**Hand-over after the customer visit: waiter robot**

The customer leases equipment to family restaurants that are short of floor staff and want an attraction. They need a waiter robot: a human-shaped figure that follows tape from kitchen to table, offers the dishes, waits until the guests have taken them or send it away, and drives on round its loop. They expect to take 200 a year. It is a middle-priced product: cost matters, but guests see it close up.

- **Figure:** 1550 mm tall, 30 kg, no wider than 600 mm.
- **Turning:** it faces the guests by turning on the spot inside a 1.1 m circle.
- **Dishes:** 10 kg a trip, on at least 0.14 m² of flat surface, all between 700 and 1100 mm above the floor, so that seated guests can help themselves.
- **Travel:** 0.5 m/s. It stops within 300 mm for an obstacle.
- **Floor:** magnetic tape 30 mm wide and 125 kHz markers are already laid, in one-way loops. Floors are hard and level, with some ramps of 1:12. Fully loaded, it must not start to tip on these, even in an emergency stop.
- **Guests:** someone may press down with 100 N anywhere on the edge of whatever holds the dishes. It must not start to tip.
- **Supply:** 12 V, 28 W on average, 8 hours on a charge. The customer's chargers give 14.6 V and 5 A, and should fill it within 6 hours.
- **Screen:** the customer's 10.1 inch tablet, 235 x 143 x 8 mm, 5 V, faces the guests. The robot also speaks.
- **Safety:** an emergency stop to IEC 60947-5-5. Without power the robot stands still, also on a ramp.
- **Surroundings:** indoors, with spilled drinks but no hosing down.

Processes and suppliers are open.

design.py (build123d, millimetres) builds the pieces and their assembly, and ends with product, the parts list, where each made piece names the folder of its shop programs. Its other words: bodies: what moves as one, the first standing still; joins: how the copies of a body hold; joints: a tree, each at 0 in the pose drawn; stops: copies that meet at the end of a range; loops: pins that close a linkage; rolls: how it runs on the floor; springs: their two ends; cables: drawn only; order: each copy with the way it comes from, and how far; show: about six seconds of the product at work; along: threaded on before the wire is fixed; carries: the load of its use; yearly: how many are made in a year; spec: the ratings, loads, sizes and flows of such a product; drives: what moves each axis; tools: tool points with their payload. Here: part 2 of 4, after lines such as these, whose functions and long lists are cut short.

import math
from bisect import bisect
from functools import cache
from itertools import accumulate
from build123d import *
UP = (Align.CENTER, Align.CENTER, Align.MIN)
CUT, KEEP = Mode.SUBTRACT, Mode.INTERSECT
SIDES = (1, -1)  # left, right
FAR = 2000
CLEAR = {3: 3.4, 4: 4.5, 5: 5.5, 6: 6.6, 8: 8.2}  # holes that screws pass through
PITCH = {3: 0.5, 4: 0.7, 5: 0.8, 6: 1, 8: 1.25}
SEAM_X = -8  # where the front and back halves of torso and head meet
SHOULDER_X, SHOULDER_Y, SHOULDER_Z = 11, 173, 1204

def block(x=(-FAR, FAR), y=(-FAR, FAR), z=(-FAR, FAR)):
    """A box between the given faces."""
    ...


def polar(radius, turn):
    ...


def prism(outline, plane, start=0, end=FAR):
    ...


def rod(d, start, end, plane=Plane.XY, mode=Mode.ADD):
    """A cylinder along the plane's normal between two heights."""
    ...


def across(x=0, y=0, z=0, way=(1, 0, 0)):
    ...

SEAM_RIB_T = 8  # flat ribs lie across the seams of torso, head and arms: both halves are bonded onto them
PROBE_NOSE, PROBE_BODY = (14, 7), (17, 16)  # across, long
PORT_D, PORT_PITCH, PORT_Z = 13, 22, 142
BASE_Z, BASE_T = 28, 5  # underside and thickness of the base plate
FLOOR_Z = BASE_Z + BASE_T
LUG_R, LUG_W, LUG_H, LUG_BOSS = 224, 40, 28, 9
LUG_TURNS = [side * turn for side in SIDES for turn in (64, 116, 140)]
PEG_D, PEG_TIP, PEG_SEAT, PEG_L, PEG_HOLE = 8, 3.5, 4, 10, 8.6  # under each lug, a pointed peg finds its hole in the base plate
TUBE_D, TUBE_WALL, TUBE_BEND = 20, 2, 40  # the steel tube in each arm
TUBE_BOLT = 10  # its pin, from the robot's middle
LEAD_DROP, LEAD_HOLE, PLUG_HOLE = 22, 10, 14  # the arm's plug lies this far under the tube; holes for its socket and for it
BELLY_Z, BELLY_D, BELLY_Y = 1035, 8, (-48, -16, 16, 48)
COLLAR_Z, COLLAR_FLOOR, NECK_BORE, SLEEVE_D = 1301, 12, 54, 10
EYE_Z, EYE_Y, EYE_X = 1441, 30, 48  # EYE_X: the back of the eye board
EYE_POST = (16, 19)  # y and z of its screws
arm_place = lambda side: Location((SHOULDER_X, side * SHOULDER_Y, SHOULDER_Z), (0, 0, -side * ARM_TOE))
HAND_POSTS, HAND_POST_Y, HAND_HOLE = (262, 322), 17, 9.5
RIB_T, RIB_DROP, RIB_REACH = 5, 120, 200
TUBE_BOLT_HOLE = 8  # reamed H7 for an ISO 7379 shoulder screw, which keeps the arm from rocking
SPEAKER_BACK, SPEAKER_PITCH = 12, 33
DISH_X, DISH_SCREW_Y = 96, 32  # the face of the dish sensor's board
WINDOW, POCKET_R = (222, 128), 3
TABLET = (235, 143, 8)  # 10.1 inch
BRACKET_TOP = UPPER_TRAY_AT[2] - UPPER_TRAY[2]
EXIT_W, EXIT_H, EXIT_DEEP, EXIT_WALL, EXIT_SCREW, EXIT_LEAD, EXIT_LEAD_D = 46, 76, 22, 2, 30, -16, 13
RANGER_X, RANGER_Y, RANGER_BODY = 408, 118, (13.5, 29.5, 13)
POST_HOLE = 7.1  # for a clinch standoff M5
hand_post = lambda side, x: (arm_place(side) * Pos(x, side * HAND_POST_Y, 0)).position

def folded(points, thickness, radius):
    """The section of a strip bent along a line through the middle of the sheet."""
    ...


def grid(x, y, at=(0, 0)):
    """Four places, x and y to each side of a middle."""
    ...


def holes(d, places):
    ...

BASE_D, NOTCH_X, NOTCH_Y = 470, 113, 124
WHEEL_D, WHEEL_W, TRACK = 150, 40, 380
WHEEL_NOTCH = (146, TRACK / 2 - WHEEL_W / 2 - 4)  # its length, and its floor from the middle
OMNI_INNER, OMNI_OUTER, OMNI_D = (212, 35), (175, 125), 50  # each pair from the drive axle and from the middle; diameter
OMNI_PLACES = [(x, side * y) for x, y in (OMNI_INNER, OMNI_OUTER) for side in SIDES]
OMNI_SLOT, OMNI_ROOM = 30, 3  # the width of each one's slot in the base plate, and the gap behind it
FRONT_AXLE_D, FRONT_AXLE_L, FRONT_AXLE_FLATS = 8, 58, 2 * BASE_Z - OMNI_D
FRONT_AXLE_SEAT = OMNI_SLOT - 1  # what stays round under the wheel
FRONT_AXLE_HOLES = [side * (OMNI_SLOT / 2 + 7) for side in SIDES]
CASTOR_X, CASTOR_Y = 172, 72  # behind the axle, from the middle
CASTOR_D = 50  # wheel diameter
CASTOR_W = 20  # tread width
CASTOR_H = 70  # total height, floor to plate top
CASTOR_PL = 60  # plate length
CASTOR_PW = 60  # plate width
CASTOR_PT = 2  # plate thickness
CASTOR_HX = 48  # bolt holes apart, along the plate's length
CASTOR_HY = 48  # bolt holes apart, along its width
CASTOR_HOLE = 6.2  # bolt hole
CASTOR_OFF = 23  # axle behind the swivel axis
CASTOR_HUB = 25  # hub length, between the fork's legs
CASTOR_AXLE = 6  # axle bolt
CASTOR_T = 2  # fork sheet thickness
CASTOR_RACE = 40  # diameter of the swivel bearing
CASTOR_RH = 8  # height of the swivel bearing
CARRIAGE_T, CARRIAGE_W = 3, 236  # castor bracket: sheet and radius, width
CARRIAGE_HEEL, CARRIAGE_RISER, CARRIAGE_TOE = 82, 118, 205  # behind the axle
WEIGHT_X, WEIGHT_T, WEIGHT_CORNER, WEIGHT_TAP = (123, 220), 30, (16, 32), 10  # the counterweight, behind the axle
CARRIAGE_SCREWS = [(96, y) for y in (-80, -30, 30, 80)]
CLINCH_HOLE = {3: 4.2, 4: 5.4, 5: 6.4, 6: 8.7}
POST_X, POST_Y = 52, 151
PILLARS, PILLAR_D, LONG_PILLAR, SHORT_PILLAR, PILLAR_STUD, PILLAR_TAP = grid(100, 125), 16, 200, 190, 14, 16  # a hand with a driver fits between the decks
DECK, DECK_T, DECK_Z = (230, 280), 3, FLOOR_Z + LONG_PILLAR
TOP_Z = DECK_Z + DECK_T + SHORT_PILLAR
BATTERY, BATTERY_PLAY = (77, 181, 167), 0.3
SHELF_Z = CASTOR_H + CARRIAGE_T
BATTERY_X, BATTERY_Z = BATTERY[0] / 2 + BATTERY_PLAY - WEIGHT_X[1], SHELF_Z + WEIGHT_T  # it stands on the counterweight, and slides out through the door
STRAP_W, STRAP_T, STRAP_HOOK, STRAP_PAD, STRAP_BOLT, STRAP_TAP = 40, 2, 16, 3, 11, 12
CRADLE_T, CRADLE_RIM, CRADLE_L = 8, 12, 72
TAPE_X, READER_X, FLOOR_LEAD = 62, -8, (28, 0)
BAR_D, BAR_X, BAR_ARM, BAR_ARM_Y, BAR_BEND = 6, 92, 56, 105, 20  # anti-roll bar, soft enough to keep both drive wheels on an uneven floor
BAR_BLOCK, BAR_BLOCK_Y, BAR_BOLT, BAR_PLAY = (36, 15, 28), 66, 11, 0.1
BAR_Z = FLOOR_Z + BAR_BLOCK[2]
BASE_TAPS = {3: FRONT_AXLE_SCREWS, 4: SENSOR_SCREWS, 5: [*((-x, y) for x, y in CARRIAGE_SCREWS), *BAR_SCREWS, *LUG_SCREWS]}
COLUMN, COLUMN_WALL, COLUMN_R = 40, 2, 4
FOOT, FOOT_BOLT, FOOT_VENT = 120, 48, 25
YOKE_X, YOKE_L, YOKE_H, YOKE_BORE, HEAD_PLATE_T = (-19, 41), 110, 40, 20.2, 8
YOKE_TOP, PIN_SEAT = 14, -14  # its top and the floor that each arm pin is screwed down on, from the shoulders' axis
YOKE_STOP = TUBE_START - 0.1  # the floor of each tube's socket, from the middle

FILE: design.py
YOKE_SCREWS = grid(21, 40, (SHOULDER_X, 0))
YOKE_Z = SHOULDER_Z + YOKE_TOP - YOKE_H
NECK_POST = COLLAR_Z - SHOULDER_Z - YOKE_TOP
COLUMN_Z = (TOP_Z + 2 * BASE_T, YOKE_Z - HEAD_PLATE_T)
SPIDER_Z, SPIDER_T, SPIDER_HUB, SPIDER_W = 775, 3, 64, 24  # the waist plate
SPIDER_ARMS = ((60, 151), (120, 131))  # degrees round from the front, reach from the column's axis
TRUNK_CLIP_X, TRUNK_CLIP_Z = -90, (520, 720)  # the trunk ribbon is clipped under the top deck, and to the column's back
PANEL_Y, PANEL_Z, PANEL_T = (-50, 38), (806, 918), 2
PANEL_X = SHOULDER_X - COLUMN / 2

# Boards: length and width, where their middle lies, and their connectors.
BOARD_T, BOARD_INSET, BOARD_POST = 1.6, 4, 10
CONTROLLER = (90, 150), Plane((62, 0, DECK_Z + BOARD_POST))
CONTROLLER_PLUGS = {"supply": (-24, -66), "coil": (2, -68), "right encoder": (-37, -46), "left encoder": (-37, -27), "tape": (-37, -8), "reader": (-37, 11), "driver": (-36, 48), "sonar": (37, -42),
                    "charging": (37, -57), "emergency stop": (37, -24), "trunk": (36, 42)}
DRIVER = (76, 124), Plane((-54, 52, DECK_Z + BOARD_POST))
DRIVER_PLUGS = {"supply": (-30, 0), "signals": (30, 0), "left motor": (30, 36), "right motor": (30, -36)}
CHARGE_BOARD = (64, 36), Plane((48, -116, DECK_Z + BOARD_POST))
CHARGE_PLUGS = {"battery": (-25, 0), "socket": (24, 0), "charging": (8, 11)}
WAIST_BOARD = (78, 100), Plane((PANEL_X - BOARD_POST + 2, -6, 862), x_dir=(0, -1, 0), z_dir=(-1, 0, 0))
LANES = ("speaker", "dish", "left ranger", "left exit", "eyes", "stop", "right exit", "right ranger", "tablet", "button", "probe")
WAIST_PLUGS = {"trunk": (0, -41), **{name: (5.4 * (k - 5), 9 + 13 * (k % 3)) for k, name in enumerate(LANES)}}
EYE_BOARD = (104, 50), Plane((EYE_X, 0, EYE_Z), x_dir=(0, 1, 0), z_dir=(1, 0, 0))
DISH_BOARD = (112, 32), Plane((DISH_X - BOARD_T, 0, BELLY_Z - 8), x_dir=(0, 1, 0), z_dir=(1, 0, 0))
DISH_ROW, DISH_PLUG = 8, (0, -8)
board_holes = lambda size: grid(size[0] / 2 - BOARD_INSET, size[1] / 2 - BOARD_INSET)
on_board = lambda board, x, y, z=0: board[1].from_local_coords((x, y, z))
board_posts = lambda board: [on_board(board, x, y) for x, y in board_holes(board[0])]

DECK_GROMMETS = {"motors": (0, 84), "sensors": (0, -14)}
FUSE_AT, BLOCK_AT, RELAY_AT, EAR = (-102, -55), (-62, -50), (-35, -110), 30
DECK_NUTS = [*((x, y + side * EAR) for x, y in (FUSE_AT, BLOCK_AT) for side in SIDES), (RELAY_AT[0] + 22, RELAY_AT[1])]


def base_outline():
    with BuildSketch(mode=Mode.PRIVATE) as plate:
        Circle(BASE_D / 2)
        with Locations((-NOTCH_X, 0)):
            RectangleRounded(200, 2 * NOTCH_Y, 10, align=(Align.MAX, Align.CENTER), mode=CUT)  # the castors swing here
        fillet([v for v in plate.vertices() if v.X < -NOTCH_X - 20], 6)
        with Locations(*[(x - OMNI_D / 2 - OMNI_ROOM, y) for x, y in OMNI_PLACES]):
            RectangleRounded(100, OMNI_SLOT, 3, align=(Align.MIN, Align.CENTER), mode=CUT)
        fillet([v for v in plate.vertices() if v.X > 0 and math.hypot(v.X, v.Y) > BASE_D / 2 - 1], 3)
        with GridLocations(0, 2 * WHEEL_NOTCH[1] + 100, 1, 2):
            RectangleRounded(WHEEL_NOTCH[0], 100, 5, mode=CUT)
        fillet([v for v in plate.vertices() if abs(v.Y) > WHEEL_NOTCH[1] + 40], 6)
        holes(CLEAR[8], grid(POST_X, POST_Y))
        holes(CLEAR[6], PILLARS)
        holes(PEG_HOLE, [polar(LUG_R, turn) for turn in LUG_TURNS])
        holes(16, [FLOOR_LEAD])
    return plate.sketch


def make_base_plate():
    with BuildPart() as plate:
        extrude(base_outline(), BASE_T)
        for d, taps in BASE_TAPS.items():
            with Locations(*[(x, y, BASE_T) for x, y in taps]):
                Hole(d / 2)
    return plate.part


CASTOR_BOLTS = [place for side in SIDES for place in grid(CASTOR_HX / 2, CASTOR_HY / 2, (CASTOR_X, side * CASTOR_Y))]
STRAP_TOP, STRAP_DEEP = WEIGHT_T + BATTERY[2] + STRAP_PAD + STRAP_T / 2, BATTERY[0] + 2 * BATTERY_PLAY + STRAP_T / 2
STRAP_LINE = [(2, STRAP_T / 2), (STRAP_TOP, STRAP_T / 2), (STRAP_TOP, -STRAP_DEEP), (STRAP_TOP - STRAP_HOOK, -STRAP_DEEP)]
STRAP_SCREWS = [(WEIGHT_T / 2, side * STRAP_BOLT) for side in SIDES]


def bent_strip(line, width, thickness, bores):
    """Bent along a line on x and z, with an inside radius of one thickness; bores: (d, x, y) through its level parts."""
    with BuildPart() as strip:
        add(prism(folded(line, thickness, thickness), Plane.XZ, -width / 2, width / 2))
        for d, x, y in bores:
            rod(d, -1, FAR, across(x, y, 0, (0, 0, 1)), CUT)
    return strip.part


CARRIAGE_LOW, CARRIAGE_HIGH = BASE_Z - CARRIAGE_T / 2, CASTOR_H + CARRIAGE_T / 2
CARRIAGE_LINE = [(CARRIAGE_HEEL, CARRIAGE_LOW), (CARRIAGE_RISER, CARRIAGE_LOW), (CARRIAGE_RISER, CARRIAGE_HIGH), (CARRIAGE_TOE, CARRIAGE_HIGH)]
REAR_CARRIAGE = CARRIAGE_LINE, CARRIAGE_W, CARRIAGE_T, [*((CLEAR[5], x, y) for x, y in CARRIAGE_SCREWS), *((CLEAR[6], x, y) for x, y in CASTOR_BOLTS)]
STRAP = STRAP_LINE, STRAP_W, STRAP_T, [(CLEAR[5], x, y) for x, y in STRAP_SCREWS]
WEIGHT_BACK = [across(WEIGHT_X[1], y, z) for z, y in STRAP_SCREWS]
FRONT_AXLE_LANDS = [sorted((side * FRONT_AXLE_SEAT / 2, side * FRONT_AXLE_L / 2)) for side in SIDES]


def make_rear_castor_bracket():
    """x points away from the axle."""
    return bent_strip(*REAR_CARRIAGE)


def make_front_axle():
    """It lies along z. The load presses its flats against the base plate on both sides of its wheel; the screws only keep it there."""
    with BuildPart() as axle:
        Cylinder(FRONT_AXLE_D / 2, FRONT_AXLE_L)
        chamfer(axle.edges().filter_by(GeomType.CIRCLE), EDGE)
        for land in FRONT_AXLE_LANDS:
            for side in SIDES:
                add(block(x=(side * FRONT_AXLE_FLATS / 2, side * FRONT_AXLE_D), z=land), mode=CUT)
        for along in FRONT_AXLE_HOLES:
            rod(CLEAR[3], -FRONT_AXLE_D, FRONT_AXLE_D, across(z=along), CUT)
    return axle.part


def weight_outline():
    (near, far), half, (dx, dy) = WEIGHT_X, CARRIAGE_W / 2, WEIGHT_CORNER
    with BuildSketch(mode=Mode.PRIVATE) as plate:
        Polygon(*[(x, side * y) for side in (-1, 1) for x, y in ((far, half - dy), (far - dx, half), (near, half))[::side]], align=None)
        fillet(plate.vertices(), 5)
    return plate.sketch


def make_counterweight():
    """The rear castors and the battery's strap are screwed into it; x points away from the axle."""
    outline = weight_outline()
    with BuildPart() as weight:
        extrude(outline, WEIGHT_T)
        for place in CASTOR_BOLTS:
            tapped(6, 0, WEIGHT_TAP, 1, place)
        for plane in WEIGHT_BACK:
            tapped(5, 0, STRAP_TAP, plane=plane)
    return weight.part


def make_battery_strap():
    """Its leg lies on z = 0 against the battery's back, with x up; it hooks over the far edge."""
    return bent_strip(*STRAP)


def make_battery_cradle():
    """A fence before and beside the battery, open toward the door. Its origin lies under the battery's middle."""
    front, half = BATTERY[0] / 2 + BATTERY_PLAY, BATTERY[1] / 2 + BATTERY_PLAY
    with BuildPart() as cradle:
        with BuildSketch():
            with Locations((front + CRADLE_RIM, 0)):
                RectangleRounded(CRADLE_L, 2 * (half + CRADLE_RIM), 3, align=(Align.MAX, Align.CENTER))
            mouth = front + CRADLE_RIM - CRADLE_L
            Polygon(*[(x, side * y) for side in (-1, 1) for x, y in ((front, half), (mouth + 10, half), (mouth, half + 3))[::side]], align=None, mode=CUT)
        extrude(amount=CRADLE_T)
    return cradle.part


def make_battery_pad():
    """Foam, squeezed by a quarter under the strap."""
    with BuildPart() as pad:
        with BuildSketch():
            RectangleRounded(BATTERY[0] - 16, STRAP_W, 3)
        extrude(amount=STRAP_PAD + 1)
    return pad.part


def turned(*profile):
    """A body of revolution about z from (diameter, z) round its section."""
    with BuildSketch(Plane.XZ, mode=Mode.PRIVATE) as section:
        Polygon(*[(d / 2, z) for d, z in profile], align=None)
    return Solid.revolve(section.sketch.face(), 360, Axis.Z)


def tapped(d, z, deep, way=-1, at=(0, 0), plane=Plane.XY):
    """A blind thread from the face at z, with the rest of its core hole and the drill's point."""
    core, past = d - PITCH[d], deep + 4 * PITCH[d]
    add(turned((0, z), (d, z), (d, z + way * deep), (core, z + way * deep), (core, z + way * past), (0, z + way * (past + 0.18 * core))).moved(plane.location * Pos(*at)), mode=CUT)


def stud(d, length):
    """The outline of a threaded end under a shoulder at z = 0, from its tip."""
    relief = round(d - 1.5 * PITCH[d], 1)
    return [(0, -length), (d - 2 * PITCH[d], -length), (d, PITCH[d] - length), (d, -2), (relief, -2), (relief, 0)]


EDGE = 0.5  # chamfers
TOMMY, TOMMY_Z = 4, 40  # cross hole for a bar to tighten by


def make_long_pillar():
    with BuildPart() as pillar:
        Cylinder(PILLAR_D / 2, LONG_PILLAR, align=UP)
        chamfer(pillar.edges().filter_by(GeomType.CIRCLE), EDGE)
        tapped(6, LONG_PILLAR, PILLAR_TAP)
        tapped(6, 0, PILLAR_TAP, 1)
        rod(TOMMY, -10, 10, across(z=TOMMY_Z), CUT)
    return pillar.part


def stud_pillar(length):
    with BuildPart() as pillar:
        add(turned(*stud(6, PILLAR_STUD), (PILLAR_D - 2 * EDGE, 0), (PILLAR_D, EDGE), (PILLAR_D, length - EDGE), (PILLAR_D - 2 * EDGE, length), (0, length)))
        tapped(6, length, PILLAR_TAP)
        rod(TOMMY, -10, 10, across(z=TOMMY_Z), CUT)
    return pillar.part


def make_short_pillar():
    return stud_pillar(SHORT_PILLAR)


def make_neck_post():
    return stud_pillar(NECK_POST)


def make_middle_deck():
    with BuildPart() as deck:
        with BuildSketch():
            RectangleRounded(*DECK, 15)
            holes(CLEAR[6], PILLARS)
            holes(20, DECK_GROMMETS.values())
            holes(CLINCH_HOLE[4], DECK_NUTS)
            holes(CLINCH_HOLE[3], [(post.X, post.Y) for board in (CONTROLLER, DRIVER, CHARGE_BOARD) for post in board_posts(board)])
        extrude(amount=DECK_T)
    return deck.part


def make_top_deck():
    with BuildPart() as deck:
        with BuildSketch():
            RectangleRounded(*DECK, 15)
            holes(CLEAR[6], PILLARS)
            holes(CLINCH_HOLE[6], grid(FOOT_BOLT, FOOT_BOLT, (SHOULDER_X, 0)))
        extrude(amount=BASE_T)
    return deck.part


def make_column_foot():
    with BuildPart() as plate:
        with BuildSketch():
            RectangleRounded(FOOT, FOOT, 12)
            holes(CLEAR[6], grid(FOOT_BOLT, FOOT_BOLT))
            holes(FOOT_VENT, [(0, 0)])
        extrude(amount=BASE_T)
    return plate.part


def make_waist_plate():
    """Its arms end just inside the skirt's cone, and keep it round the column."""
    with BuildPart() as plate:
        with BuildSketch():
            RectangleRounded(SPIDER_HUB, SPIDER_HUB, 12)
            for turn, reach in SPIDER_ARMS:
                for side in SIDES:
                    SlotCenterPoint(polar((reach - SPIDER_W / 2) / 2, side * turn), (0, 0), SPIDER_W)
            RectangleRounded(COLUMN + 0.3, COLUMN + 0.3, COLUMN_R, mode=CUT)
        extrude(amount=SPIDER_T)
    return plate.part


def make_column():
    with BuildPart() as column:
        with BuildSketch():
            RectangleRounded(COLUMN, COLUMN, COLUMN_R)
            RectangleRounded(COLUMN - 2 * COLUMN_WALL, COLUMN - 2 * COLUMN_WALL, COLUMN_R - COLUMN_WALL, mode=CUT)
        extrude(amount=COLUMN_Z[1] - COLUMN_Z[0])
    return column.part


HEAD_PLATE_TAPS, ARM_PINS = [(x - SHOULDER_X, y) for x, y in YOKE_SCREWS], [(0, side * TUBE_BOLT) for side in SIDES]


def head_plate_outline():
    return RectangleRounded(YOKE_X[1] - YOKE_X[0], YOKE_L - 8, 6, mode=Mode.PRIVATE)


def make_column_head():
    outline = head_plate_outline()
    with BuildPart() as plate:
        extrude(outline, HEAD_PLATE_T)
        with Locations(*[(x, y, HEAD_PLATE_T) for x, y in HEAD_PLATE_TAPS]):
            Hole(3)  # M6
    return plate.part


def make_service_panel():
    """Its x and y are the robot's y and z."""
    with BuildPart() as panel:
        with BuildSketch():
            with Locations((sum(PANEL_Y) / 2, sum(PANEL_Z) / 2)):
                RectangleRounded(PANEL_Y[1] - PANEL_Y[0], PANEL_Z[1] - PANEL_Z[0], 6)
            holes(CLINCH_HOLE[3], [(post.Y, post.Z) for post in board_posts(WAIST_BOARD)])
        extrude(amount=PANEL_T)
    return panel.part


def make_yoke():
    """Its origin lies on the shoulders' axis. Each tube stops on the floor of its socket, where its pin finds the hole."""
    with BuildPart() as yoke:
        with Locations((0, 0, YOKE_TOP - YOKE_H)):
            Box(YOKE_X[1] - YOKE_X[0], YOKE_L, YOKE_H, align=UP)
        for side in SIDES:
            rod(YOKE_BORE, YOKE_STOP, YOKE_L, across(way=(0, side, 0)), CUT)
        chamfer([e for e in yoke.edges().filter_by(GeomType.CIRCLE) if abs(e.arc_center.Y) > YOKE_L / 4], 2 * EDGE)
        rod(TUBE_D - 2 * TUBE_WALL, -YOKE_L, YOKE_L, across(way=(0, 1, 0)), CUT)
        with Locations(*[(x, y, YOKE_TOP) for x, y in HEAD_PLATE_TAPS]):
            Hole(CLEAR[6] / 2)
        with Locations(*[(x, y, YOKE_TOP) for x, y in ARM_PINS]):
            CounterSinkHole(TUBE_BOLT_HOLE / 2, TUBE_BOLT_HOLE / 2 + 2 * EDGE, YOKE_TOP - PIN_SEAT, 90)
            Hole(3)  # M6
        tapped(6, YOKE_TOP, PILLAR_TAP, at=(SEAM_X - SHOULDER_X, 0))
    return yoke.part


# ---------------------------------------------------------------- drive unit
# Its pieces lie along their own z, which is the robot's y, measured from the robot's middle.
AXLE_Z, BUMP, DROOP = WHEEL_D / 2, 9, 10  # the wheel's travel up, and down into a dip; the crest and the foot of a 1:12 ramp take 8.4
MOTOR_FACE, MOTOR_BOSS, MOTOR_PCD, MOTOR_SHAFT = 135, 25, 32, 8  # 42 mm planetary gearhead
CARRIER = (132, 50, 32)
BAR_SLOT = (14, BAR_D + 0.4, 11)  # greased, with room for the twisted bar's end to tilt; each carrier has two, so that it serves either side
CARRIER_WEB, HOUSING_D, FLANGE_D, FLANGE_T, FLANGE_PCD, SPIGOT = 6, 42, 64, 6, 53, 4
HOUSING_FACE = MOTOR_FACE + CARRIER[2]
BEARING = (12, 32, 10)  # 6201
SPACER = 5
BEARINGS = (176, 176 + BEARING[2] + SPACER)
CLIP_Y = BEARINGS[1] + BEARING[2]
CLIP_GROOVE = (33.7, 1.3)  # DIN 472, 32 x 1.2
HOUSING_END, HOUSING_BORE = CLIP_Y + 4, 26
HUB = (CLIP_Y + SPACER, 228)
SHAFT_L, COUPLING, COUPLING_HUB = 22, (20, 25), 8  # each shaft ends with its hub, which leaves 9 between them for the spider
COUPLING_Y = MOTOR_FACE + SHAFT_L - COUPLING_HUB
STUB, STUB_D, FLAT_END, COLLAR_D, COLLAR_T = COUPLING_Y + COUPLING[1] - COUPLING_HUB, MOTOR_SHAFT - 0.02, 3, 16, 2
AXLE_END, AXLE_TAP, CARRIER_TAP, POST_TAP = HUB[1] - 0.5, 12, 12, 13
AXLE_SEAT, AXLE_D = BEARING[0] + 0.01, BEARING[0] - 0.01  # m5 under the bearings, g6 under the wheel
BOSS_BORE, PILOT_D = MOTOR_BOSS + 0.05, HOUSING_D - 0.04
KEY_Y, KEY = 217, (4, 16, 2.5)  # DIN 6885 A: width, length, depth in the axle
BUSH_D, BUSH_FLANGE, POST_D, POST_H, POST_STUD = 12, 1, 9.98, 107, 18
BUFFER_T, POST_TOMMY = 2, POST_H - 25
POST_COLLAR = 18, AXLE_Z - CARRIER[1] / 2 - BUSH_FLANGE - DROOP - BUFFER_T - FLOOR_Z  # its collar is the lower stop
SPRING_D, SPRING_WIRE, SPRING_COILS, SPRING_FITTED, SPRING_FREE = 23, 1.8, 8, 45, 59  # 20 N each, and 6 at full droop
RETAINER_D, RETAINER_SPIGOT, RETAINER_BORE, RETAINER_T = 28, 17, 10.1, 4
RETAINER_L = SPRING_FITTED - BUSH_FLANGE - BUFFER_T - BUMP  # its spigot is the upper stop
RETAINER_DEEP = FLOOR_Z + POST_H - (AXLE_Z + CARRIER[1] / 2 + SPRING_FITTED - RETAINER_L)
bolt_circle = lambda d: [polar(d / 2, turn) for turn in (45, 135, 225, 315)]
BAR_SLOTS, BAR_TIP = [(side * (BAR_X - BAR_ARM), AXLE_Z - BAR_Z) for side in SIDES], MOTOR_FACE + BAR_SLOT[2] - 0.5
BAR_CORNERS = [Vector(x, side * y) for side in (-1, 1) for x, y in ((0, BAR_ARM_Y), (-BAR_ARM, BAR_ARM_Y), (-BAR_ARM, BAR_TIP))[::side]]


def make_motor_carrier():
    """The motor's face is z = 0; y points down."""
    with BuildPart() as carrier:
        Box(*CARRIER, align=UP)
        add(turned((0, 0), (BOSS_BORE + 2 * EDGE, 0), (BOSS_BORE, EDGE), (BOSS_BORE, CARRIER_WEB), (HOUSING_D, CARRIER_WEB), (HOUSING_D, CARRIER[2] - EDGE),
                   (HOUSING_D + 2 * EDGE, CARRIER[2]), (0, CARRIER[2])), mode=CUT)
        for x, y in bolt_circle(MOTOR_PCD):
            rod(CLEAR[4], 0, CARRIER_WEB, across(x, y, 0, (0, 0, 1)), CUT)
        for place in bolt_circle(FLANGE_PCD):
            tapped(4, CARRIER[2], CARRIER_TAP, at=place)
        for side in SIDES:
            rod(BUSH_D, -30, 30, across(side * POST_X, 0, POST_Y - MOTOR_FACE, (0, 1, 0)), CUT)
        chamfer([e for e in carrier.edges().filter_by(GeomType.CIRCLE) if abs(e.radius - BUSH_D / 2) < 0.01], EDGE)
        rod(6, 0, 30, across(0, 0, COUPLING_Y + 4 - MOTOR_FACE, (0, -1, 0)), CUT)  # way to the coupling's set screw
        with BuildSketch():
            with Locations(*BAR_SLOTS):
                SlotOverall(*BAR_SLOT[:2])
        extrude(amount=BAR_SLOT[2], mode=CUT)
    return carrier.part


def make_anti_roll_bar():
    """It lets both wheels rise and fall together, and twists when the figure leans: so the robot stands on the drive wheels' whole track."""
    with BuildPart() as bar:
        with BuildLine() as path:
            FilletPolyline(*BAR_CORNERS, radius=BAR_BEND)
        with BuildSketch(Plane(BAR_CORNERS[0], z_dir=(0, 1, 0))):
            Circle(BAR_D / 2)
        sweep(path=path.line)
        chamfer(bar.edges().group_by(Axis.Y)[0] + bar.edges().group_by(Axis.Y)[-1], EDGE)
    return bar.part


def make_bar_block():
    """Half a bearing for the anti-roll bar, whose axis is y."""
    with BuildPart() as half:
        Box(*BAR_BLOCK, align=(Align.CENTER, Align.CENTER, Align.MAX))
        rod(BAR_D + BAR_PLAY, -BAR_BLOCK[1], BAR_BLOCK[1], across(way=(0, 1, 0)), CUT)
        with GridLocations(2 * BAR_BOLT, 0, 2, 1):
            Hole(CLEAR[5] / 2)
    return half.part


def make_bearing_housing():
    """The flange's seat is z = 0."""
    seat, clip, end, pilot = BEARINGS[0] - HOUSING_FACE, CLIP_Y - HOUSING_FACE, HOUSING_END - HOUSING_FACE, PILOT_D
    with BuildPart() as housing:
        add(turned((HOUSING_BORE, -SPIGOT), (pilot - 2 * EDGE, -SPIGOT), (pilot, EDGE - SPIGOT), (pilot, 0), (FLANGE_D, 0), (FLANGE_D, FLANGE_T), (HOUSING_D, FLANGE_T), (HOUSING_D, end - EDGE),
                   (HOUSING_D - 2 * EDGE, end), (BEARING[1] + 2 * EDGE, end), (BEARING[1], end - EDGE), (BEARING[1], clip + CLIP_GROOVE[1]), (CLIP_GROOVE[0], clip + CLIP_GROOVE[1]),
                   (CLIP_GROOVE[0], clip), (BEARING[1], clip), (BEARING[1], seat), (HOUSING_BORE, seat)))
        for x, y in bolt_circle(FLANGE_PCD):
            rod(CLEAR[4], 0, FLANGE_T, across(x, y, 0, (0, 0, 1)), CUT)
    return housing.part


def make_axle():
    """The collar's face is z = 0; flat and keyway look to -y."""
    tip, seat, end, stub = STUB - BEARINGS[0], CLIP_Y - BEARINGS[0], AXLE_END - BEARINGS[0], STUB_D
    with BuildPart() as axle:
        add(turned((0, tip), (stub - 2 * EDGE, tip), (stub, tip + EDGE), (stub, -COLLAR_T), (COLLAR_D, -COLLAR_T), (COLLAR_D, 0), (AXLE_SEAT, 0),
                   (AXLE_SEAT, seat), (AXLE_D, seat + 1), (AXLE_D, end - EDGE), (AXLE_D - 2 * EDGE, end), (0, end)))
        add(block(y=(-10, 1 - MOTOR_SHAFT / 2), z=(tip, -FLAT_END)), mode=CUT)
        with BuildSketch(Plane.XZ.offset(BEARING[0] / 2 - KEY[2])):
            with Locations((0, KEY_Y - BEARINGS[0])):
                SlotOverall(KEY[1], KEY[0], rotation=90)
        extrude(amount=5, mode=CUT)
        tapped(4, end, AXLE_TAP)
    return axle.part


def ring(bore, outside, height):
    with BuildPart() as piece:
        Cylinder(outside / 2, height, align=UP)
        Cylinder(bore / 2, height, align=UP, mode=CUT)
    return piece.part


INNER_SPACER, OUTER_SPACER = (BEARING[0] + 0.1, COLLAR_D, SPACER), (27, BEARING[1] - 0.2, SPACER)


def make_inner_spacer():
    return ring(*INNER_SPACER)


def make_outer_spacer():
    return ring(*OUTER_SPACER)


def make_guide_post():
    collar, high = POST_COLLAR
    with BuildPart() as post:
        add(turned(*stud(8, POST_STUD), (collar, 0), (collar, high), (POST_D, high), (POST_D, POST_H - 1), (POST_D - 2, POST_H), (0, POST_H)))
        tapped(5, POST_H, POST_TAP)
        rod(TOMMY, -10, 10, across(z=POST_TOMMY), CUT)
    return post.part


def make_spring_retainer():
    """The spigot's end is z = 0."""
    top = RETAINER_L + RETAINER_T
    with BuildPart() as retainer:
        add(turned((RETAINER_BORE, 0), (RETAINER_SPIGOT - 2 * EDGE, 0), (RETAINER_SPIGOT, EDGE), (RETAINER_SPIGOT, RETAINER_L), (RETAINER_D, RETAINER_L), (RETAINER_D, top), (CLEAR[5], top),
                   (CLEAR[5], RETAINER_DEEP), (RETAINER_BORE, RETAINER_DEEP)))
    return retainer.part


def make_wheel_spring():
    return ring(SPRING_D - 2 * SPRING_WIRE, SPRING_D, SPRING_FITTED)


# ---------------------------------------------------------------- circuit boards
EYE_HOLES, DISH_HOLES = grid(*EYE_POST), [(side * DISH_SCREW_Y, DISH_ROW) for side in SIDES]


def bare_board(size, places):
    with BuildPart() as board:
        with BuildSketch():
            RectangleRounded(*size, 3)
            holes(3.2, places)
        extrude(amount=BOARD_T)
    return board.part


def make_controller_board():
    return bare_board(CONTROLLER[0], board_holes(CONTROLLER[0]))


def make_driver_board():
    return bare_board(DRIVER[0], board_holes(DRIVER[0]))


def make_charge_board():
    return bare_board(CHARGE_BOARD[0], board_holes(CHARGE_BOARD[0]))


def make_waist_board():
    return bare_board(WAIST_BOARD[0], board_holes(WAIST_BOARD[0]))


def make_eye_board():
    return bare_board(EYE_BOARD[0], EYE_HOLES)


def make_dish_sensor_board():
    return bare_board(DISH_BOARD[0], DISH_HOLES)


# ---------------------------------------------------------------- standard parts
HEADS = {"ISO4762": {3: (5.5, 3, 2.5), 4: (7, 4, 3), 5: (8.5, 5, 4), 6: (10, 6, 5)}, "ISO7380": {3: (5.7, 1.65, 2), 4: (7.6, 2.2, 2.5), 5: (9.5, 2.75, 3), 6: (10.5, 3.3, 4)}}  # across, high, key
CLINCH_BODY = {4: (7.9, 2), 5: (8.7, 2), 6: (11, 4)}
LOCK_NUT = {8: (13, 6.8, 9.2)}  # across flats, hexagon's height, height
WASHER = {6: (6.4, 12, 1.6), 8: (8.4, 16, 1.6)}


def hexagon(flats, start, end, mode=Mode.ADD):
    add(prism(Face(Wire.make_polygon([polar(flats / math.sqrt(3), 60 * k) for k in range(6)])), Plane.XY, start, end), mode=mode)

@cache
def standard(name):
    kind, size = name.split()
    d, length = (*map(float, size.lstrip("M").split("x")), 0)[:2]
    with BuildPart() as part:
        if kind in HEADS:
            wide, high, key = HEADS[kind][d]
            rod(wide, 0, high)
            fillet(part.edges().group_by(Axis.Z)[-1], 0.3 if kind == "ISO4762" else 0.85 * high)
            rod(d, -length, 0)
            hexagon(key, 0.4 * high, high, CUT)
        elif kind == "ISO10642":
            add(turned((0, 0), (2.24 * d, 0), (d, -0.62 * d), (d, -length), (0, -length)))
            hexagon(0.6 * d, -0.4 * d, 0, CUT)
        elif kind == "ISO4026":
            add(turned((0, 0), (d, 0), (d, 0.5 - length), (d - 1, -length), (0, -length)))
            hexagon(d / 2, -2.5, 0, CUT)
        elif kind == "TAPPING":
            add(turned((0, 2.4), (3.6, 2.4), (5.5, 1.4), (5.5, 0), (d, 0), (d, 2.3 - length), (0.6, -length), (0, -length)))
            with Locations((0, 0, 2.4)):
                Box(3, 0.7, 3, mode=CUT)
                Box(0.7, 3, 3, mode=CUT)
        elif kind == "ISO7089":
            add(ring(*WASHER[d]))
        else:
            if kind == "ISO7040":
                flats, body, high = LOCK_NUT[d]
                hexagon(flats, 0, body)
                rod(0.9 * flats, body, high)
            elif kind == "CLINCH":
                rod(CLINCH_BODY[d][0], 0, CLINCH_BODY[d][1])
                rod(CLINCH_HOLE[d], -0.9, 0)
            elif kind == "STANDOFF":
                rod({3: CLINCH_HOLE[3], 5: POST_HOLE}[d], 0, length)
            elif kind == "INSERT":
                rod(d + 1, -length, 0)
            rod(d, -30, 30, mode=CUT)
    return part.part


# ---------------------------------------------------------------- bought units
GEARHEAD_L, MOTOR_L, BRAKE_L, ENCODER_L = 42, 58, 19, 14
MOTOR_TAG, ENCODER_PLUG = (-24, 5 - GEARHEAD_L - MOTOR_L), (-23, -7 - GEARHEAD_L - MOTOR_L - BRAKE_L)  # y and z
BATTERY_PLUG, PLUG_SIZE, PLUG_PITCH = (24, -70), (8, 16, 8), 7.2  # XT60
BLOCK_POLES, BLOCK_ROWS, BLOCK_H = (-14, 0, 14), (-18, -6, 6, 18), 14  # fused plus, switched plus, minus
RELAY_TAGS = {"30": (-8, 0), "87": (8, 0), "85": (0, -8), "86": (0, 8)}
FUSE_TAG = 19
TAPE_SENSOR, READER = (30, 160, 14), (44, 60, 10)


def slab(size, z=0, radius=0, at=(0, 0), mode=Mode.ADD):
    """A block that stands on z, with its upright edges rounded."""
    outline = Face.make_rect(*size[:2], Plane((*at, 0)))
    add(prism(outline.fillet_2d(radius, outline.vertices()) if radius else outline, Plane.XY, z, z + size[2]), mode=mode)


def pins(d, start, end, places, mode=Mode.ADD):
    for x, y in places:
        rod(d, start, end, Plane((x, y, 0)), mode)


def make_gear_motor():
    tail = -GEARHEAD_L - MOTOR_L
    with BuildPart() as motor:
        add(turned((0, -8), (MOTOR_SHAFT + 0.2, -8), (MOTOR_SHAFT + 0.2, 2.5), (MOTOR_BOSS, 2.5), (MOTOR_BOSS, 0), (41.2, 0), (42, -0.4), (42, 0.4 - GEARHEAD_L), (40.5, -GEARHEAD_L),
                   (41.8, -0.5 - GEARHEAD_L), (41.8, tail + 1), (40, tail), (40, tail - BRAKE_L), (38, tail - BRAKE_L), (38, tail - BRAKE_L - ENCODER_L), (0, tail - BRAKE_L - ENCODER_L)))
        pins(4, -8, 0, bolt_circle(MOTOR_PCD), CUT)
        slab((10, 6, 5), MOTOR_TAG[1] - 2.5, at=(0, MOTOR_TAG[0] + 3))  # motor plug
        slab((16, 6, 5), ENCODER_PLUG[1] - 2.5, at=(0, ENCODER_PLUG[0] + 3))  # plug of encoder and brake
    return motor.part


def make_motor_shaft():
    with BuildPart() as shaft:
        add(turned((0, -7.9), (MOTOR_SHAFT, -7.9), (MOTOR_SHAFT, SHAFT_L - 0.4), (MOTOR_SHAFT - 0.8, SHAFT_L), (0, SHAFT_L)))
        add(block(y=(-10, 1 - MOTOR_SHAFT / 2), z=(SHAFT_L - 16, SHAFT_L)), mode=CUT)
    return shaft.part


def make_coupling():
    (d, length), hub = COUPLING, COUPLING_HUB
    with BuildPart() as coupling:
        add(turned((0, 0), (d, 0), (d, hub), (d - 1, hub), (d - 1, length - hub), (d, length - hub), (d, length), (0, length)))
        rod(MOTOR_SHAFT, 0, hub + 0.5, mode=CUT)
        rod(MOTOR_SHAFT, length - hub - 0.5, length, mode=CUT)
        for z in (4, length - 4):
            rod(4, 0, d, across(z=z, way=(0, -1, 0)), CUT)
    return coupling.part


def make_circlip():
    r = CLIP_GROOVE[0] / 2
    with BuildPart() as clip:
        with BuildSketch():
            Circle(r)
            with Locations((0, -0.6)):
                Circle(r - 2.6, mode=CUT)
            with Locations((5.8, 3.2 - r), (-5.8, 3.2 - r)):
                Circle(2.6)
                Circle(1.25, mode=CUT)
            Circle(r, mode=KEEP)
            Rectangle(6.6, 2 * r, align=(Align.CENTER, Align.MAX), mode=CUT)
        extrude(amount=1.2)
    return clip.part


PIN_L, PIN_THREAD, PIN_NECK = 30, 11, (4.58, 2.6)  # ISO 7379 8 x 30, M6


def make_arm_pin():
    """The shoulder's end is z = 0."""
    shoulder, (neck, run_out), top = TUBE_BOLT_HOLE - 0.02, PIN_NECK, PIN_L + 5.5
    with BuildPart() as pin:
        add(turned((0, -PIN_THREAD), (4.8, -PIN_THREAD), (6, 0.6 - PIN_THREAD), (6, -run_out), (neck, -run_out), (neck, 0), (shoulder - 0.5, 0), (shoulder, 0.25), (shoulder, PIN_L), (13, PIN_L),
                   (13, top - EDGE), (13 - 2 * EDGE, top), (0, top)))
        hexagon(4, top - 3.3, top, CUT)
    return pin.part


def make_key():
    with BuildPart() as key:
        with BuildSketch():
            SlotOverall(KEY[1], KEY[0])
        extrude(amount=KEY[0])
        chamfer(key.faces().sort_by(Axis.Z)[0].edges() + key.faces().sort_by(Axis.Z)[-1].edges(), 0.2)
    return key.part


def make_wheel_hub():
    """Dished, so that the bearings lie in the tyre's plane, z = 0."""
    half, start, end = WHEEL_W / 2, HUB[0] - TRACK / 2, HUB[1] - TRACK / 2
    with BuildPart() as hub:
        add(turned((BEARING[0] + 0.02, start), (114, start), (116, -half), (122, -half), (122, half), (34, half), (26, half + 4), (26, end), (BEARING[0] + 0.02, end)))
        add(block(x=(-KEY[0] / 2, KEY[0] / 2), y=(-7.8, 0)), mode=CUT)
        pins(22, 0, end, [polar(38, 60 * k) for k in range(6)], CUT)
    return hub.part


def make_tyre():
    with BuildPart() as tyre:
        Cylinder(WHEEL_D / 2, WHEEL_W)
        fillet(tyre.edges().filter_by(GeomType.CIRCLE), 6)
        Cylinder(61, WHEEL_W, mode=CUT)
    return tyre.part


def make_guide_bush():
    seat = BUSH_D + 0.04  # press fit in the carrier's H7 bore
    with BuildPart() as bush:
        add(turned((10.04, -9), (BUSH_D - 0.9, -9), (seat, -8.2), (seat, 0), (18, 0), (18, BUSH_FLANGE), (10.04, BUSH_FLANGE)))
    return bush.part


def make_castor_plate():
    with BuildPart() as plate:
        with Locations((0, 0, -CASTOR_PT / 2)):
            Box(CASTOR_PL, CASTOR_PW, CASTOR_PT)
        fillet(plate.edges().filter_by(Axis.Z), 2.5 * CASTOR_PT)
        with GridLocations(CASTOR_HX, CASTOR_HY, 2, 2):
            Hole(CASTOR_HOLE / 2)
        with Locations((0, 0, -CASTOR_PT)):  # upper ball race
            Cone(0.36 * CASTOR_RACE, 0.46 * CASTOR_RACE, 0.45 * CASTOR_RH, rotation=(180, 0, 0), align=(Align.CENTER, Align.CENTER, Align.MIN))
        floor = CASTOR_PT + CASTOR_RH + CASTOR_T
        with Locations((0, 0, -floor / 2 - 0.2)):  # king pin, riveted under the fork
            Cylinder(CASTOR_AXLE / 2 + 1, floor + 0.4 - CASTOR_PT)
        with Locations((0, 0, -floor - 0.2)):
            Cone(0.8 * CASTOR_AXLE + 1, 0.6 * CASTOR_AXLE, 0.3 * CASTOR_AXLE, rotation=(180, 0, 0), align=(Align.CENTER, Align.CENTER, Align.MIN))
        Cylinder(0.8 * CASTOR_AXLE, CASTOR_PT, mode=Mode.SUBTRACT)  # the pin's head lies sunk in the plate
    return plate.part


def make_castor_fork():
    top, axle = -CASTOR_PT - CASTOR_RH, CASTOR_D / 2 - CASTOR_H
    with BuildPart() as fork:
        with BuildSketch(Plane.YZ):  # bent sheet: a crown and two legs
            with Locations((0, top - CASTOR_H)):
                RectangleRounded(CASTOR_HUB + 2 * CASTOR_T, 2 * CASTOR_H, 2.5 * CASTOR_T)
                RectangleRounded(CASTOR_HUB, 2 * CASTOR_H - 2 * CASTOR_T, 1.5 * CASTOR_T, mode=Mode.SUBTRACT)
        extrude(amount=2 * CASTOR_D, both=True)
        with BuildSketch(Plane.XZ):  # outline from the side
            with Locations((-CASTOR_OFF, axle)):
                Circle(1.3 * CASTOR_AXLE)
            with Locations((0, top - CASTOR_RH / 2)):
                Rectangle(CASTOR_RACE, CASTOR_RH)
            make_hull()
        extrude(amount=CASTOR_D, both=True, mode=Mode.INTERSECT)
        with Locations((0, 0, top)):  # lower ball race
            Cone(CASTOR_RACE / 2, 0.46 * CASTOR_RACE, 0.5 * CASTOR_RH, align=(Align.CENTER, Align.CENTER, Align.MIN))
        with Locations((0, 0, top)):
            Cylinder(CASTOR_AXLE / 2 + 1.1, 3 * CASTOR_RH, mode=Mode.SUBTRACT)
        with Locations(Location((-CASTOR_OFF, 0, axle), (90, 0, 0))):
            Cylinder(CASTOR_AXLE / 2, CASTOR_HUB + 2 * CASTOR_T + 1.6 * CASTOR_AXLE)
        for side in (-1, 1):  # bolt head and nut
            with BuildSketch(Plane((-CASTOR_OFF, side * (CASTOR_HUB / 2 + CASTOR_T), axle), (1, 0, 0), (0, side, 0))):
                RegularPolygon(0.8 * CASTOR_AXLE, 6, major_radius=False)
            extrude(amount=0.65 * CASTOR_AXLE)
    return fork.part


def make_castor_wheel():
    with BuildPart() as wheel:
        with Locations(Location((-CASTOR_OFF, 0, CASTOR_D / 2 - CASTOR_H), (90, 0, 0))):
            Cylinder(CASTOR_D / 2, CASTOR_W)
        fillet(wheel.edges().filter_by(GeomType.CIRCLE), 0.16 * CASTOR_W)
        for side in (-1, 1):
            with Locations(Location((-CASTOR_OFF, side * CASTOR_W / 2, CASTOR_D / 2 - CASTOR_H), (90, 0, 0))):
                Cylinder(0.38 * CASTOR_D, 0.06 * CASTOR_W, mode=Mode.SUBTRACT)  # the rim lies in from the tread
                Cylinder(0.33 * CASTOR_D, 0.6 * CASTOR_W, mode=Mode.SUBTRACT)
        with Locations(Location((-CASTOR_OFF, 0, CASTOR_D / 2 - CASTOR_H), (90, 0, 0))):
            Cylinder(0.9 * CASTOR_AXLE + 2, CASTOR_HUB - 0.4)
            Cylinder(CASTOR_AXLE / 2 + 0.1, 2 * CASTOR_HUB, mode=Mode.SUBTRACT)
    return wheel.part


OMNI_SLEEVE = (FRONT_AXLE_D + 0.06, 12, OMNI_SLOT - 0.5)  # the wheel's bearings run on it
OMNI_ROW, OMNI_HUB, OMNI_SPIDER, ROLLER_D, ROLLER_L = 7, 23, (47, 5), 13, 20


def make_omni_wheel():
    """Two rows of four barrel rollers, which stand in each other's gaps."""
    pitch, half = (OMNI_D - ROLLER_D) / 2, ROLLER_L / 2
    with BuildPart() as roller:
        with BuildSketch():
            Circle(OMNI_D / 2)
            with Locations((0, pitch)):
                Rectangle(ROLLER_L, ROLLER_D, align=(Align.CENTER, Align.MIN), mode=KEEP)
        revolve(axis=Axis((0, pitch, 0), (1, 0, 0)))
        rod(3, -half - 2, half + 2, across(y=pitch))
    with BuildPart() as row:
        Cylinder(OMNI_SPIDER[0] / 2, OMNI_SPIDER[1])
        with PolarLocations(pitch, 4):
            Box(ROLLER_D + 0.6, ROLLER_L + 0.6, ROLLER_D, mode=CUT)
        with PolarLocations(0, 4):
            add(roller.part)
    with BuildPart() as wheel:
        Cylinder(OMNI_HUB / 2, 2 * OMNI_ROW + ROLLER_D)
        with Locations(Location((0, 0, OMNI_ROW)), Location((0, 0, -OMNI_ROW), (0, 0, 45))):
            add(row.part)
        Hole(OMNI_SLEEVE[1] / 2 + 0.05)
    return wheel.part


def make_battery():
    with BuildPart() as battery:
        slab(BATTERY, radius=4)
        slab(PLUG_SIZE, BATTERY[2], 1, BATTERY_PLUG)
    return battery.part


def floor_sensor(size, screw):
    with BuildPart() as sensor:
        slab(size, radius=4)
        pins(CLEAR[4], 0, size[2], [(0, screw), (0, -screw)], CUT)
        pins(8, 0, size[2] - 7, [(0, screw), (0, -screw)], CUT)
    return sensor.part


FUSE_BLADES = [(0, side * 4.6) for side in SIDES]  # ISO 8820-3 blade fuse


def make_fuse_holder():
    with BuildPart() as holder:
        slab((16, 2 * EAR + 10, 3), radius=4)
        slab((16, 2 * FUSE_TAG + 10, 12), radius=2)
        slab((5.2, 19.2, 8), 4, mode=CUT)
        with Locations(*[(x, y, 0.5) for x, y in FUSE_BLADES]):
            Box(0.6, 5.4, 3.5, align=UP, mode=CUT)  # sprung contacts, closer than the blade is thick
        pins(7, 12, 14, [(0, FUSE_TAG), (0, -FUSE_TAG)])
        pins(CLEAR[4], 0, 3, [(0, EAR), (0, -EAR)], CUT)
    return holder.part


def make_fuse():
    with BuildPart() as fuse:
        slab((5, 19, 18), 4, 1)
        with Locations(*[(x, y, 1) for x, y in FUSE_BLADES]):
            Box(0.64, 5.2, 3, align=UP)
    return fuse.part


def make_terminal_block():
    with BuildPart() as terminals:
        slab((14, 2 * EAR + 10, 3), radius=4)
        slab((50, 44, BLOCK_H - 2), radius=2)
        for y in (-7, 7):
            slab((50, 2, BLOCK_H + 3), at=(0, y))
        pins(7, 0, BLOCK_H, [(x, y) for x in BLOCK_ROWS for y in BLOCK_POLES])
        pins(CLEAR[4], 0, 3, [(0, EAR), (0, -EAR)], CUT)
    return terminals.part


def make_relay():
    with BuildPart() as relay:
        slab((28, 28, 22), radius=2)
        slab((20, 14, 3), radius=4, at=(18, 0))
        pins(CLEAR[4], 0, 3, [(22, 0)], CUT)
        for x, y in RELAY_TAGS.values():
            slab((0.8, 6.3, 8) if x else (6.3, 0.8, 8), 22, at=(x, y))
    return relay.part


def grommet(hole, bore, outside, panel):
    """The panel's outer face is z = 0; a tapered lip catches behind it."""
    with BuildPart() as rubber:
        add(turned((bore, 2), (outside, 2), (outside, 0), (hole, 0), (hole, -panel), (hole + 1.6, -panel), (hole - 1, -panel - 3), (bore, -panel - 3)))
        fillet(rubber.edges().group_by(Axis.Z)[-1], 0.8)
    return rubber.part


TRUNK_CLIP, TRUNK_SLOT, TRUNK_LIFT = (16, 46, 7), (40, 2), 4  # the ribbon lies this far off the clip's foot


def make_trunk_clip():
    with BuildPart() as clip:
        slab(TRUNK_CLIP, radius=1)
        slab((TRUNK_CLIP[0], *TRUNK_SLOT), TRUNK_LIFT - TRUNK_SLOT[1] / 2, mode=CUT)
    return clip.part


SWITCH_GRIP, SWITCH_DEPTH, SWITCH_TAG = 3.9, 42, 5


def make_main_switch():
    with BuildPart() as switch:
        add(turned((0, 3), (24, 3), (26, 2), (26, 0), (22, 0), (22, -14), (20, -14), (20, 9 - SWITCH_DEPTH), (0, 9 - SWITCH_DEPTH)))
        slab((2.2, 9, 12), -9, mode=CUT)  # keyhole
        for side in SIDES:
            slab((0.8, 6.3, 9), -SWITCH_DEPTH, at=(side * SWITCH_TAG, 0))
    return switch.part


SWITCH_PLUG = (18, 11, 16)


def make_main_switch_plug():
    """It is pushed onto the switch's tabs."""
    with BuildPart() as plug:
        slab(SWITCH_PLUG, 9 - SWITCH_DEPTH - SWITCH_PLUG[2], 1)
        for side in SIDES:
            slab((0.8, 6.3, 9), -SWITCH_DEPTH, at=(side * SWITCH_TAG, 0), mode=CUT)
    return plug.part


SHOULDER_SOCKET_Y, SHOULDER_SOCKET_L, SHOULDER_PLUG_L = 127, 14, 18  # the seat of its flange, and how far socket and plug reach from there


def make_shoulder_socket():
    with BuildPart() as socket:
        add(turned((0, -SHOULDER_SOCKET_L), (LEAD_HOLE - 0.2, -SHOULDER_SOCKET_L), (LEAD_HOLE - 0.2, 0), (12, 0), (12, 1.5), (7, 1.5), (7, -7), (0, -7)))
    return socket.part


def make_shoulder_plug():
    with BuildPart() as plug:
        add(turned((0, -7), (6.9, -7), (6.9, 1.5), (9.5, 1.5), (9.5, SHOULDER_PLUG_L - 4), (8, SHOULDER_PLUG_L), (0, SHOULDER_PLUG_L)))
    return plug.part


HALT_D = 22  # threaded body in the hole
HALT_COLLAR = 29.5  # collar diameter
HALT_COLLAR_H = 11  # collar height
HALT_HEAD = 40  # mushroom head diameter
HALT_HEAD_H = 19  # head height
HALT_RISE = 39  # head's top above the panel
HALT_TRAVEL = 5  # travel to the latch
HALT_PANEL = 2  # panel thickness that it is drawn for
HALT_MAX_PANEL = 5  # thickest panel
HALT_NUT = 29  # fixing ring diameter
HALT_NUT_H = 6  # fixing ring height
HALT_DEEP = 47  # depth behind the panel's front
HALT_BLOCK_W = 10  # width of one contact block
HALT_BLOCK_L = 38  # length of the contact blocks
HALT_BLOCKS = 2  # contact blocks side by side
HALT_SCREW = 5.5  # head of a terminal screw, turned from behind


def make_halt_body():
    with BuildPart() as body:
        Cylinder(HALT_COLLAR / 2, HALT_COLLAR_H, align=UP)
        fillet(body.edges().group_by(Axis.Z)[-1], 1.2)
        Cylinder(HALT_D / 2, HALT_MAX_PANEL + HALT_NUT_H + 2, rotation=(180, 0, 0), align=UP)
        with Locations((0, 0, HALT_COLLAR_H)):
            Cylinder(0.41 * HALT_D + 0.15, 2 * HALT_TRAVEL + 2, mode=CUT)  # the head's stem slides here
    return body.part


def make_halt_head():
    with BuildPart() as mushroom:
        with Locations((0, 0, HALT_RISE - HALT_HEAD_H / 2)):
            Cylinder(HALT_HEAD / 2, HALT_HEAD_H)
        fillet(mushroom.edges().group_by(Axis.Z)[-1], 0.5 * HALT_HEAD_H)
        fillet(mushroom.edges().group_by(Axis.Z)[0], 1.5)
        with Locations((0, 0, HALT_COLLAR_H - 0.8)):
            Cylinder(0.41 * HALT_D, HALT_RISE - HALT_COLLAR_H - 2, align=UP)
        with BuildSketch(Plane.XY.offset(HALT_RISE)):  # arrows that show the way to turn
            for a in (0, 120, 240):
                SlotArc(CenterArc((0, 0), 0.19 * HALT_HEAD, a, 60), 0.035 * HALT_HEAD)
                with Locations(Location((*polar(0.19 * HALT_HEAD, a), 0), (0, 0, a + 30))):
                    RegularPolygon(0.07 * HALT_HEAD, 3)
        extrude(amount=-0.7, mode=CUT)
    return mushroom.part


def make_halt_nut():
    with BuildPart() as nut:
        with Locations((0, 0, -HALT_PANEL - HALT_NUT_H / 2)):
            Cylinder(HALT_NUT / 2, HALT_NUT_H)
            with PolarLocations(HALT_NUT / 2, 12):
                Cylinder(0.05 * HALT_NUT, HALT_NUT_H, mode=CUT)
            Cylinder(HALT_D / 2, HALT_NUT_H, mode=CUT)
    return nut.part


def make_halt_contacts():
    top = -HALT_MAX_PANEL - HALT_NUT_H - 2
    with BuildPart() as contacts:
        with Locations((0, 0, top - 3)):
            Box(HALT_COLLAR, HALT_COLLAR, 6)  # coupling on the body's end
        fillet(contacts.edges().filter_by(Axis.Z), 2)
        with Locations((0, 0, (top - 6 - HALT_DEEP) / 2)):
            with GridLocations(HALT_BLOCK_W, 0, HALT_BLOCKS, 1):
                Box(HALT_BLOCK_W - 0.3, HALT_BLOCK_L, HALT_DEEP + top - 6)
        with GridLocations(HALT_BLOCK_W, HALT_BLOCK_L, HALT_BLOCKS, 2):
            with Locations((0, 0, 8 - HALT_DEEP)):
                Box(4.5, 12, 4.5, mode=CUT)  # the wire goes in at the block's end
        with GridLocations(HALT_BLOCK_W, HALT_BLOCK_L - 10, HALT_BLOCKS, 2):
            with Locations((0, 0, -HALT_DEEP)):
                Cylinder(HALT_SCREW / 2 + 0.5, 6, mode=CUT)
            with Locations((0, 0, 2.2 - HALT_DEEP)):
                Cylinder(HALT_SCREW / 2, 2.4)  # terminal screw, sunk
            with Locations((0, 0, 1 - HALT_DEEP)):
                Box(HALT_SCREW, 1, 1.6, mode=CUT)
    return contacts.part


BUTTON_GRIP, STOP_GRIP, SOCKET_GRIP, HALT_GRIP = 4.3, 3, 3.7, 4.1  # the curved wall between head and nut
PUSH_BARREL = 22  # barrel thread, major diameter
PUSH_HEAD = 25  # head diameter
PUSH_HEAD_H = 2.2  # head height
PUSH_BUTTON = 17  # button diameter
PUSH_RAISE = 0.3  # how far the button stands above the head
PUSH_TRAVEL = 3  # button travel
PUSH_THREAD_L = 16  # threaded length behind the panel's front
PUSH_DEPTH = 30  # depth behind the panel's front, without the tabs
PUSH_TABS = [[-5.5, 0], [0, 0], [5.5, 0], [0, -5.5], [0, 5.5]]  # tabs' places, x and y
PUSH_TAB_L = 7  # tab length
PUSH_NUT = 25  # nut across flats
PUSH_PANEL = 2  # panel thickness for which the nut is drawn
PUSH_RING = [19.4]  # diameter of the light ring, on lit sizes


def make_push_body():
    with BuildPart() as body:
        with Locations((0, 0, PUSH_HEAD_H / 2)):
            Cylinder(PUSH_HEAD / 2, PUSH_HEAD_H)
        chamfer(body.edges().sort_by(Axis.Z)[-1], 0.8)
        with Locations((0, 0, -PUSH_THREAD_L / 2)):
            Cylinder(PUSH_BARREL / 2, PUSH_THREAD_L)
        with Locations((0, 0, -PUSH_DEPTH / 2)):
            Cylinder(PUSH_BARREL / 2 - 1, PUSH_DEPTH)  # plastic switch block
        with Locations(*[(x, y, -PUSH_DEPTH - PUSH_TAB_L / 2) for x, y in PUSH_TABS]):
            Box(0.5, 2.2 if PUSH_BARREL < 14 else 2.8, PUSH_TAB_L)
        with Locations(*[Location((x, y, -PUSH_DEPTH - PUSH_TAB_L + 2), (0, 90, 0)) for x, y in PUSH_TABS]):
            Cylinder(0.6, 1, mode=Mode.SUBTRACT)
        for ring in PUSH_RING:  # light ring round the button
            with Locations((0, 0, PUSH_HEAD_H)):
                Cylinder(ring / 2, 0.5, mode=Mode.SUBTRACT)
        with Locations((0, 0, PUSH_HEAD_H - 2.6 - PUSH_TRAVEL)):
            Cylinder(PUSH_BUTTON / 2 + 0.1, 9, align=(Align.CENTER, Align.CENTER, Align.MIN), mode=Mode.SUBTRACT)
    return body.part


def make_push_button():
    with BuildPart() as button:
        with Locations((0, 0, PUSH_HEAD_H - 2.5)):
            Cylinder(PUSH_BUTTON / 2, 2.5 + PUSH_RAISE, align=(Align.CENTER, Align.CENTER, Align.MIN))
        fillet(button.edges().sort_by(Axis.Z)[-1], 0.25)
    return button.part


def make_push_nut():
    with BuildPart() as nut:
        with BuildSketch(Plane.XY.offset(-PUSH_PANEL)):
            RegularPolygon(PUSH_NUT / 2, 6, major_radius=False)
            Circle(PUSH_BARREL / 2 + 0.04, mode=Mode.SUBTRACT)
        extrude(amount=-3)
    return nut.part


def panel_nut(thread, flats, start, high):
    with BuildPart() as nut:
        hexagon(flats, start, start + high)
        rod(thread, start, start + high, mode=CUT)
    return nut.part


def make_charging_socket():
    """GX16, put through from inside; its live contacts lie sunk in their insert."""
    with BuildPart() as socket:
        add(turned((0, 6), (12, 6), (12, -2), (13.2, -2), (13.2, 8), (16, 8), (16, -SOCKET_GRIP), (19, -SOCKET_GRIP), (19, -6.2), (16, -6.2), (16, -11), (0, -11)))
        pins(2, -15.5, -11, [(-3.5, 0), (3.5, 0)])
        pins(2.6, -2, 6, [(-3.5, 0), (3.5, 0)], CUT)
    return socket.part


def make_sonar():
    with BuildPart() as sonar:
        slab((20, 46, 5), -21, 2)
        pins(PORT_D - 0.3, -16, -1.5, [(0, side * PORT_PITCH / 2) for side in SIDES])
    return sonar.part


def make_probe():
    (nose, long), (body, deep) = PROBE_NOSE, PROBE_BODY
    with BuildPart() as probe:
        add(turned((0, long), (nose - 2 * EDGE, long), (nose, long - EDGE), (nose, 0), (body, 0), (body, -deep), (0, -deep)))
    return probe.part


def make_speaker():
    with BuildPart() as speaker:
        slab((40, 40, 2), -2, 4)
        add(turned((0, -2), (35, -2), (31, -10), (28, -10), (28, -12), (30, -12), (30, -18), (28, -18), (28, -20), (0, -20)))
        add(turned((0, 0), (34, 0), (12, -5), (0, -3.5)), mode=CUT)  # cone
        pins(3.2, -2, 0, grid(SPEAKER_PITCH / 2, SPEAKER_PITCH / 2), CUT)
    return speaker.part


DISPLAY_BORDER = 3  # the tablet's black rim shows inside the bezel
DISPLAY = (WINDOW[0] - 2 * DISPLAY_BORDER, WINDOW[1] - 2 * DISPLAY_BORDER, 1)


def make_tablet():
    with BuildPart() as tablet:
        slab(TABLET, -TABLET[2], 6)
        slab(DISPLAY, -DISPLAY[2], mode=CUT)
    return tablet.part


def make_display():
    with BuildPart() as display:
        slab(DISPLAY, -DISPLAY[2])
    return display.part


PH_DEEP = 5


def make_exit_switch():
    with BuildPart() as switch:
        slab((EXIT_W, EXIT_H, 3), radius=3.5)
        slab((EXIT_W - 7, EXIT_H - 23, 13), -13, 2)
        slab((8, 4.6, PH_DEEP), -13, at=(0, EXIT_LEAD), mode=CUT)  # socket for a JST PH plug
        add(turned((0, 3), (24, 3), (24, 2.5), (0, 2.5)).moved(Pos(0, 8)), mode=CUT)  # for the light ring
    return switch.part


def make_ranger():
    """It hangs under z = 0 and looks along x."""
    with BuildPart() as ranger:
        slab(RANGER_BODY, -RANGER_BODY[2], 1)
        slab((7.5, 44.5, 1.5), -1.5, 3)
        slab((2 * PH_DEEP, 8, 4.6), -6.3, at=(-6.5, 0), mode=CUT)  # socket for a JST PH plug
        for side in SIDES:
            rod(8, 6, 8, across(0, side * 9, -6.5))
    return ranger.part


# ---------------------------------------------------------------- where everything sits
TOP, UNDERSIDE = (0, 0, 1), (0, 0, -1)
at = lambda x, y, z, way=TOP: Plane((x, y, z), z_dir=way).location
level = lambda places, z, way=TOP: [at(x, y, z, way) for x, y in places]
ENDS = [Rot(0, 0, 0), Rot(0, 0, 180)]  # as built and turned round: the left and the right drive unit
DRIVES = [Pos(0, 0, AXLE_Z) * end for end in ENDS]
on_axle = lambda y, places=((0, 0),): [drive * Pos(0, y, 0) * Rot(-90, 0, 0) * Pos(*place) for drive in DRIVES for place in places]
on_posts = lambda z, way=TOP: [end * at(side * POST_X, POST_Y, z, way) for end in ENDS for side in SIDES]
CARRIER_TOP, CARRIER_BOTTOM, DECK_TOP = AXLE_Z + CARRIER[1] / 2, AXLE_Z - CARRIER[1] / 2, DECK_Z + DECK_T
CASTORS = [Pos(-CASTOR_X, side * CASTOR_Y, CASTOR_H) for side in SIDES]
OMNIS = [Plane((x, y, OMNI_D / 2), x_dir=TOP, z_dir=(0, 1, 0)).location for x, y in OMNI_PLACES]
LUGS = [Pos(*polar(LUG_R, turn), FLOOR_Z) * Rot(0, 0, turn - 90) for turn in LUG_TURNS]
TRUNK_CLIPS = [*(Pos(PANEL_X, 0, z) * Rot(0, -90, 0) for z in TRUNK_CLIP_Z), Pos(TRUNK_CLIP_X, 0, TOP_Z) * Rot(0, 180, 0)]
BATTERY_AT = Pos(BATTERY_X, 0, BATTERY_Z)
STRAP_AT = Plane((-WEIGHT_X[1], 0, SHELF_Z), x_dir=TOP, z_dir=(-1, 0, 0))
SHOULDER_SOCKETS = [at(SHOULDER_X, side * SHOULDER_SOCKET_Y, SHOULDER_Z - LEAD_DROP, (0, side, 0)) for side in SIDES]
SEAM_AT, ARM_SEAM_AT = Plane.YZ.offset(-SEAM_RIB_T / 2).location, Plane.XZ.offset(-SEAM_RIB_T / 2).location
SHOULDERS = [Pos(SHOULDER_X, side * SHOULDER_Y, SHOULDER_Z) for side in SIDES]
rib_place = lambda side, x, z, lean: arm_place(side) * Pos(x, 0, z) * Rot(0, -lean, 0) * Rot(0, 0, 90 - 90 * side) * Pos(0, 0, -RIB_T / 2)
HAND_Z = BRACKET_TOP - 20  # the standoffs end here
HAND_PLACES = [tuple(hand_post(side, x))[:2] for side in SIDES for x in HAND_POSTS]
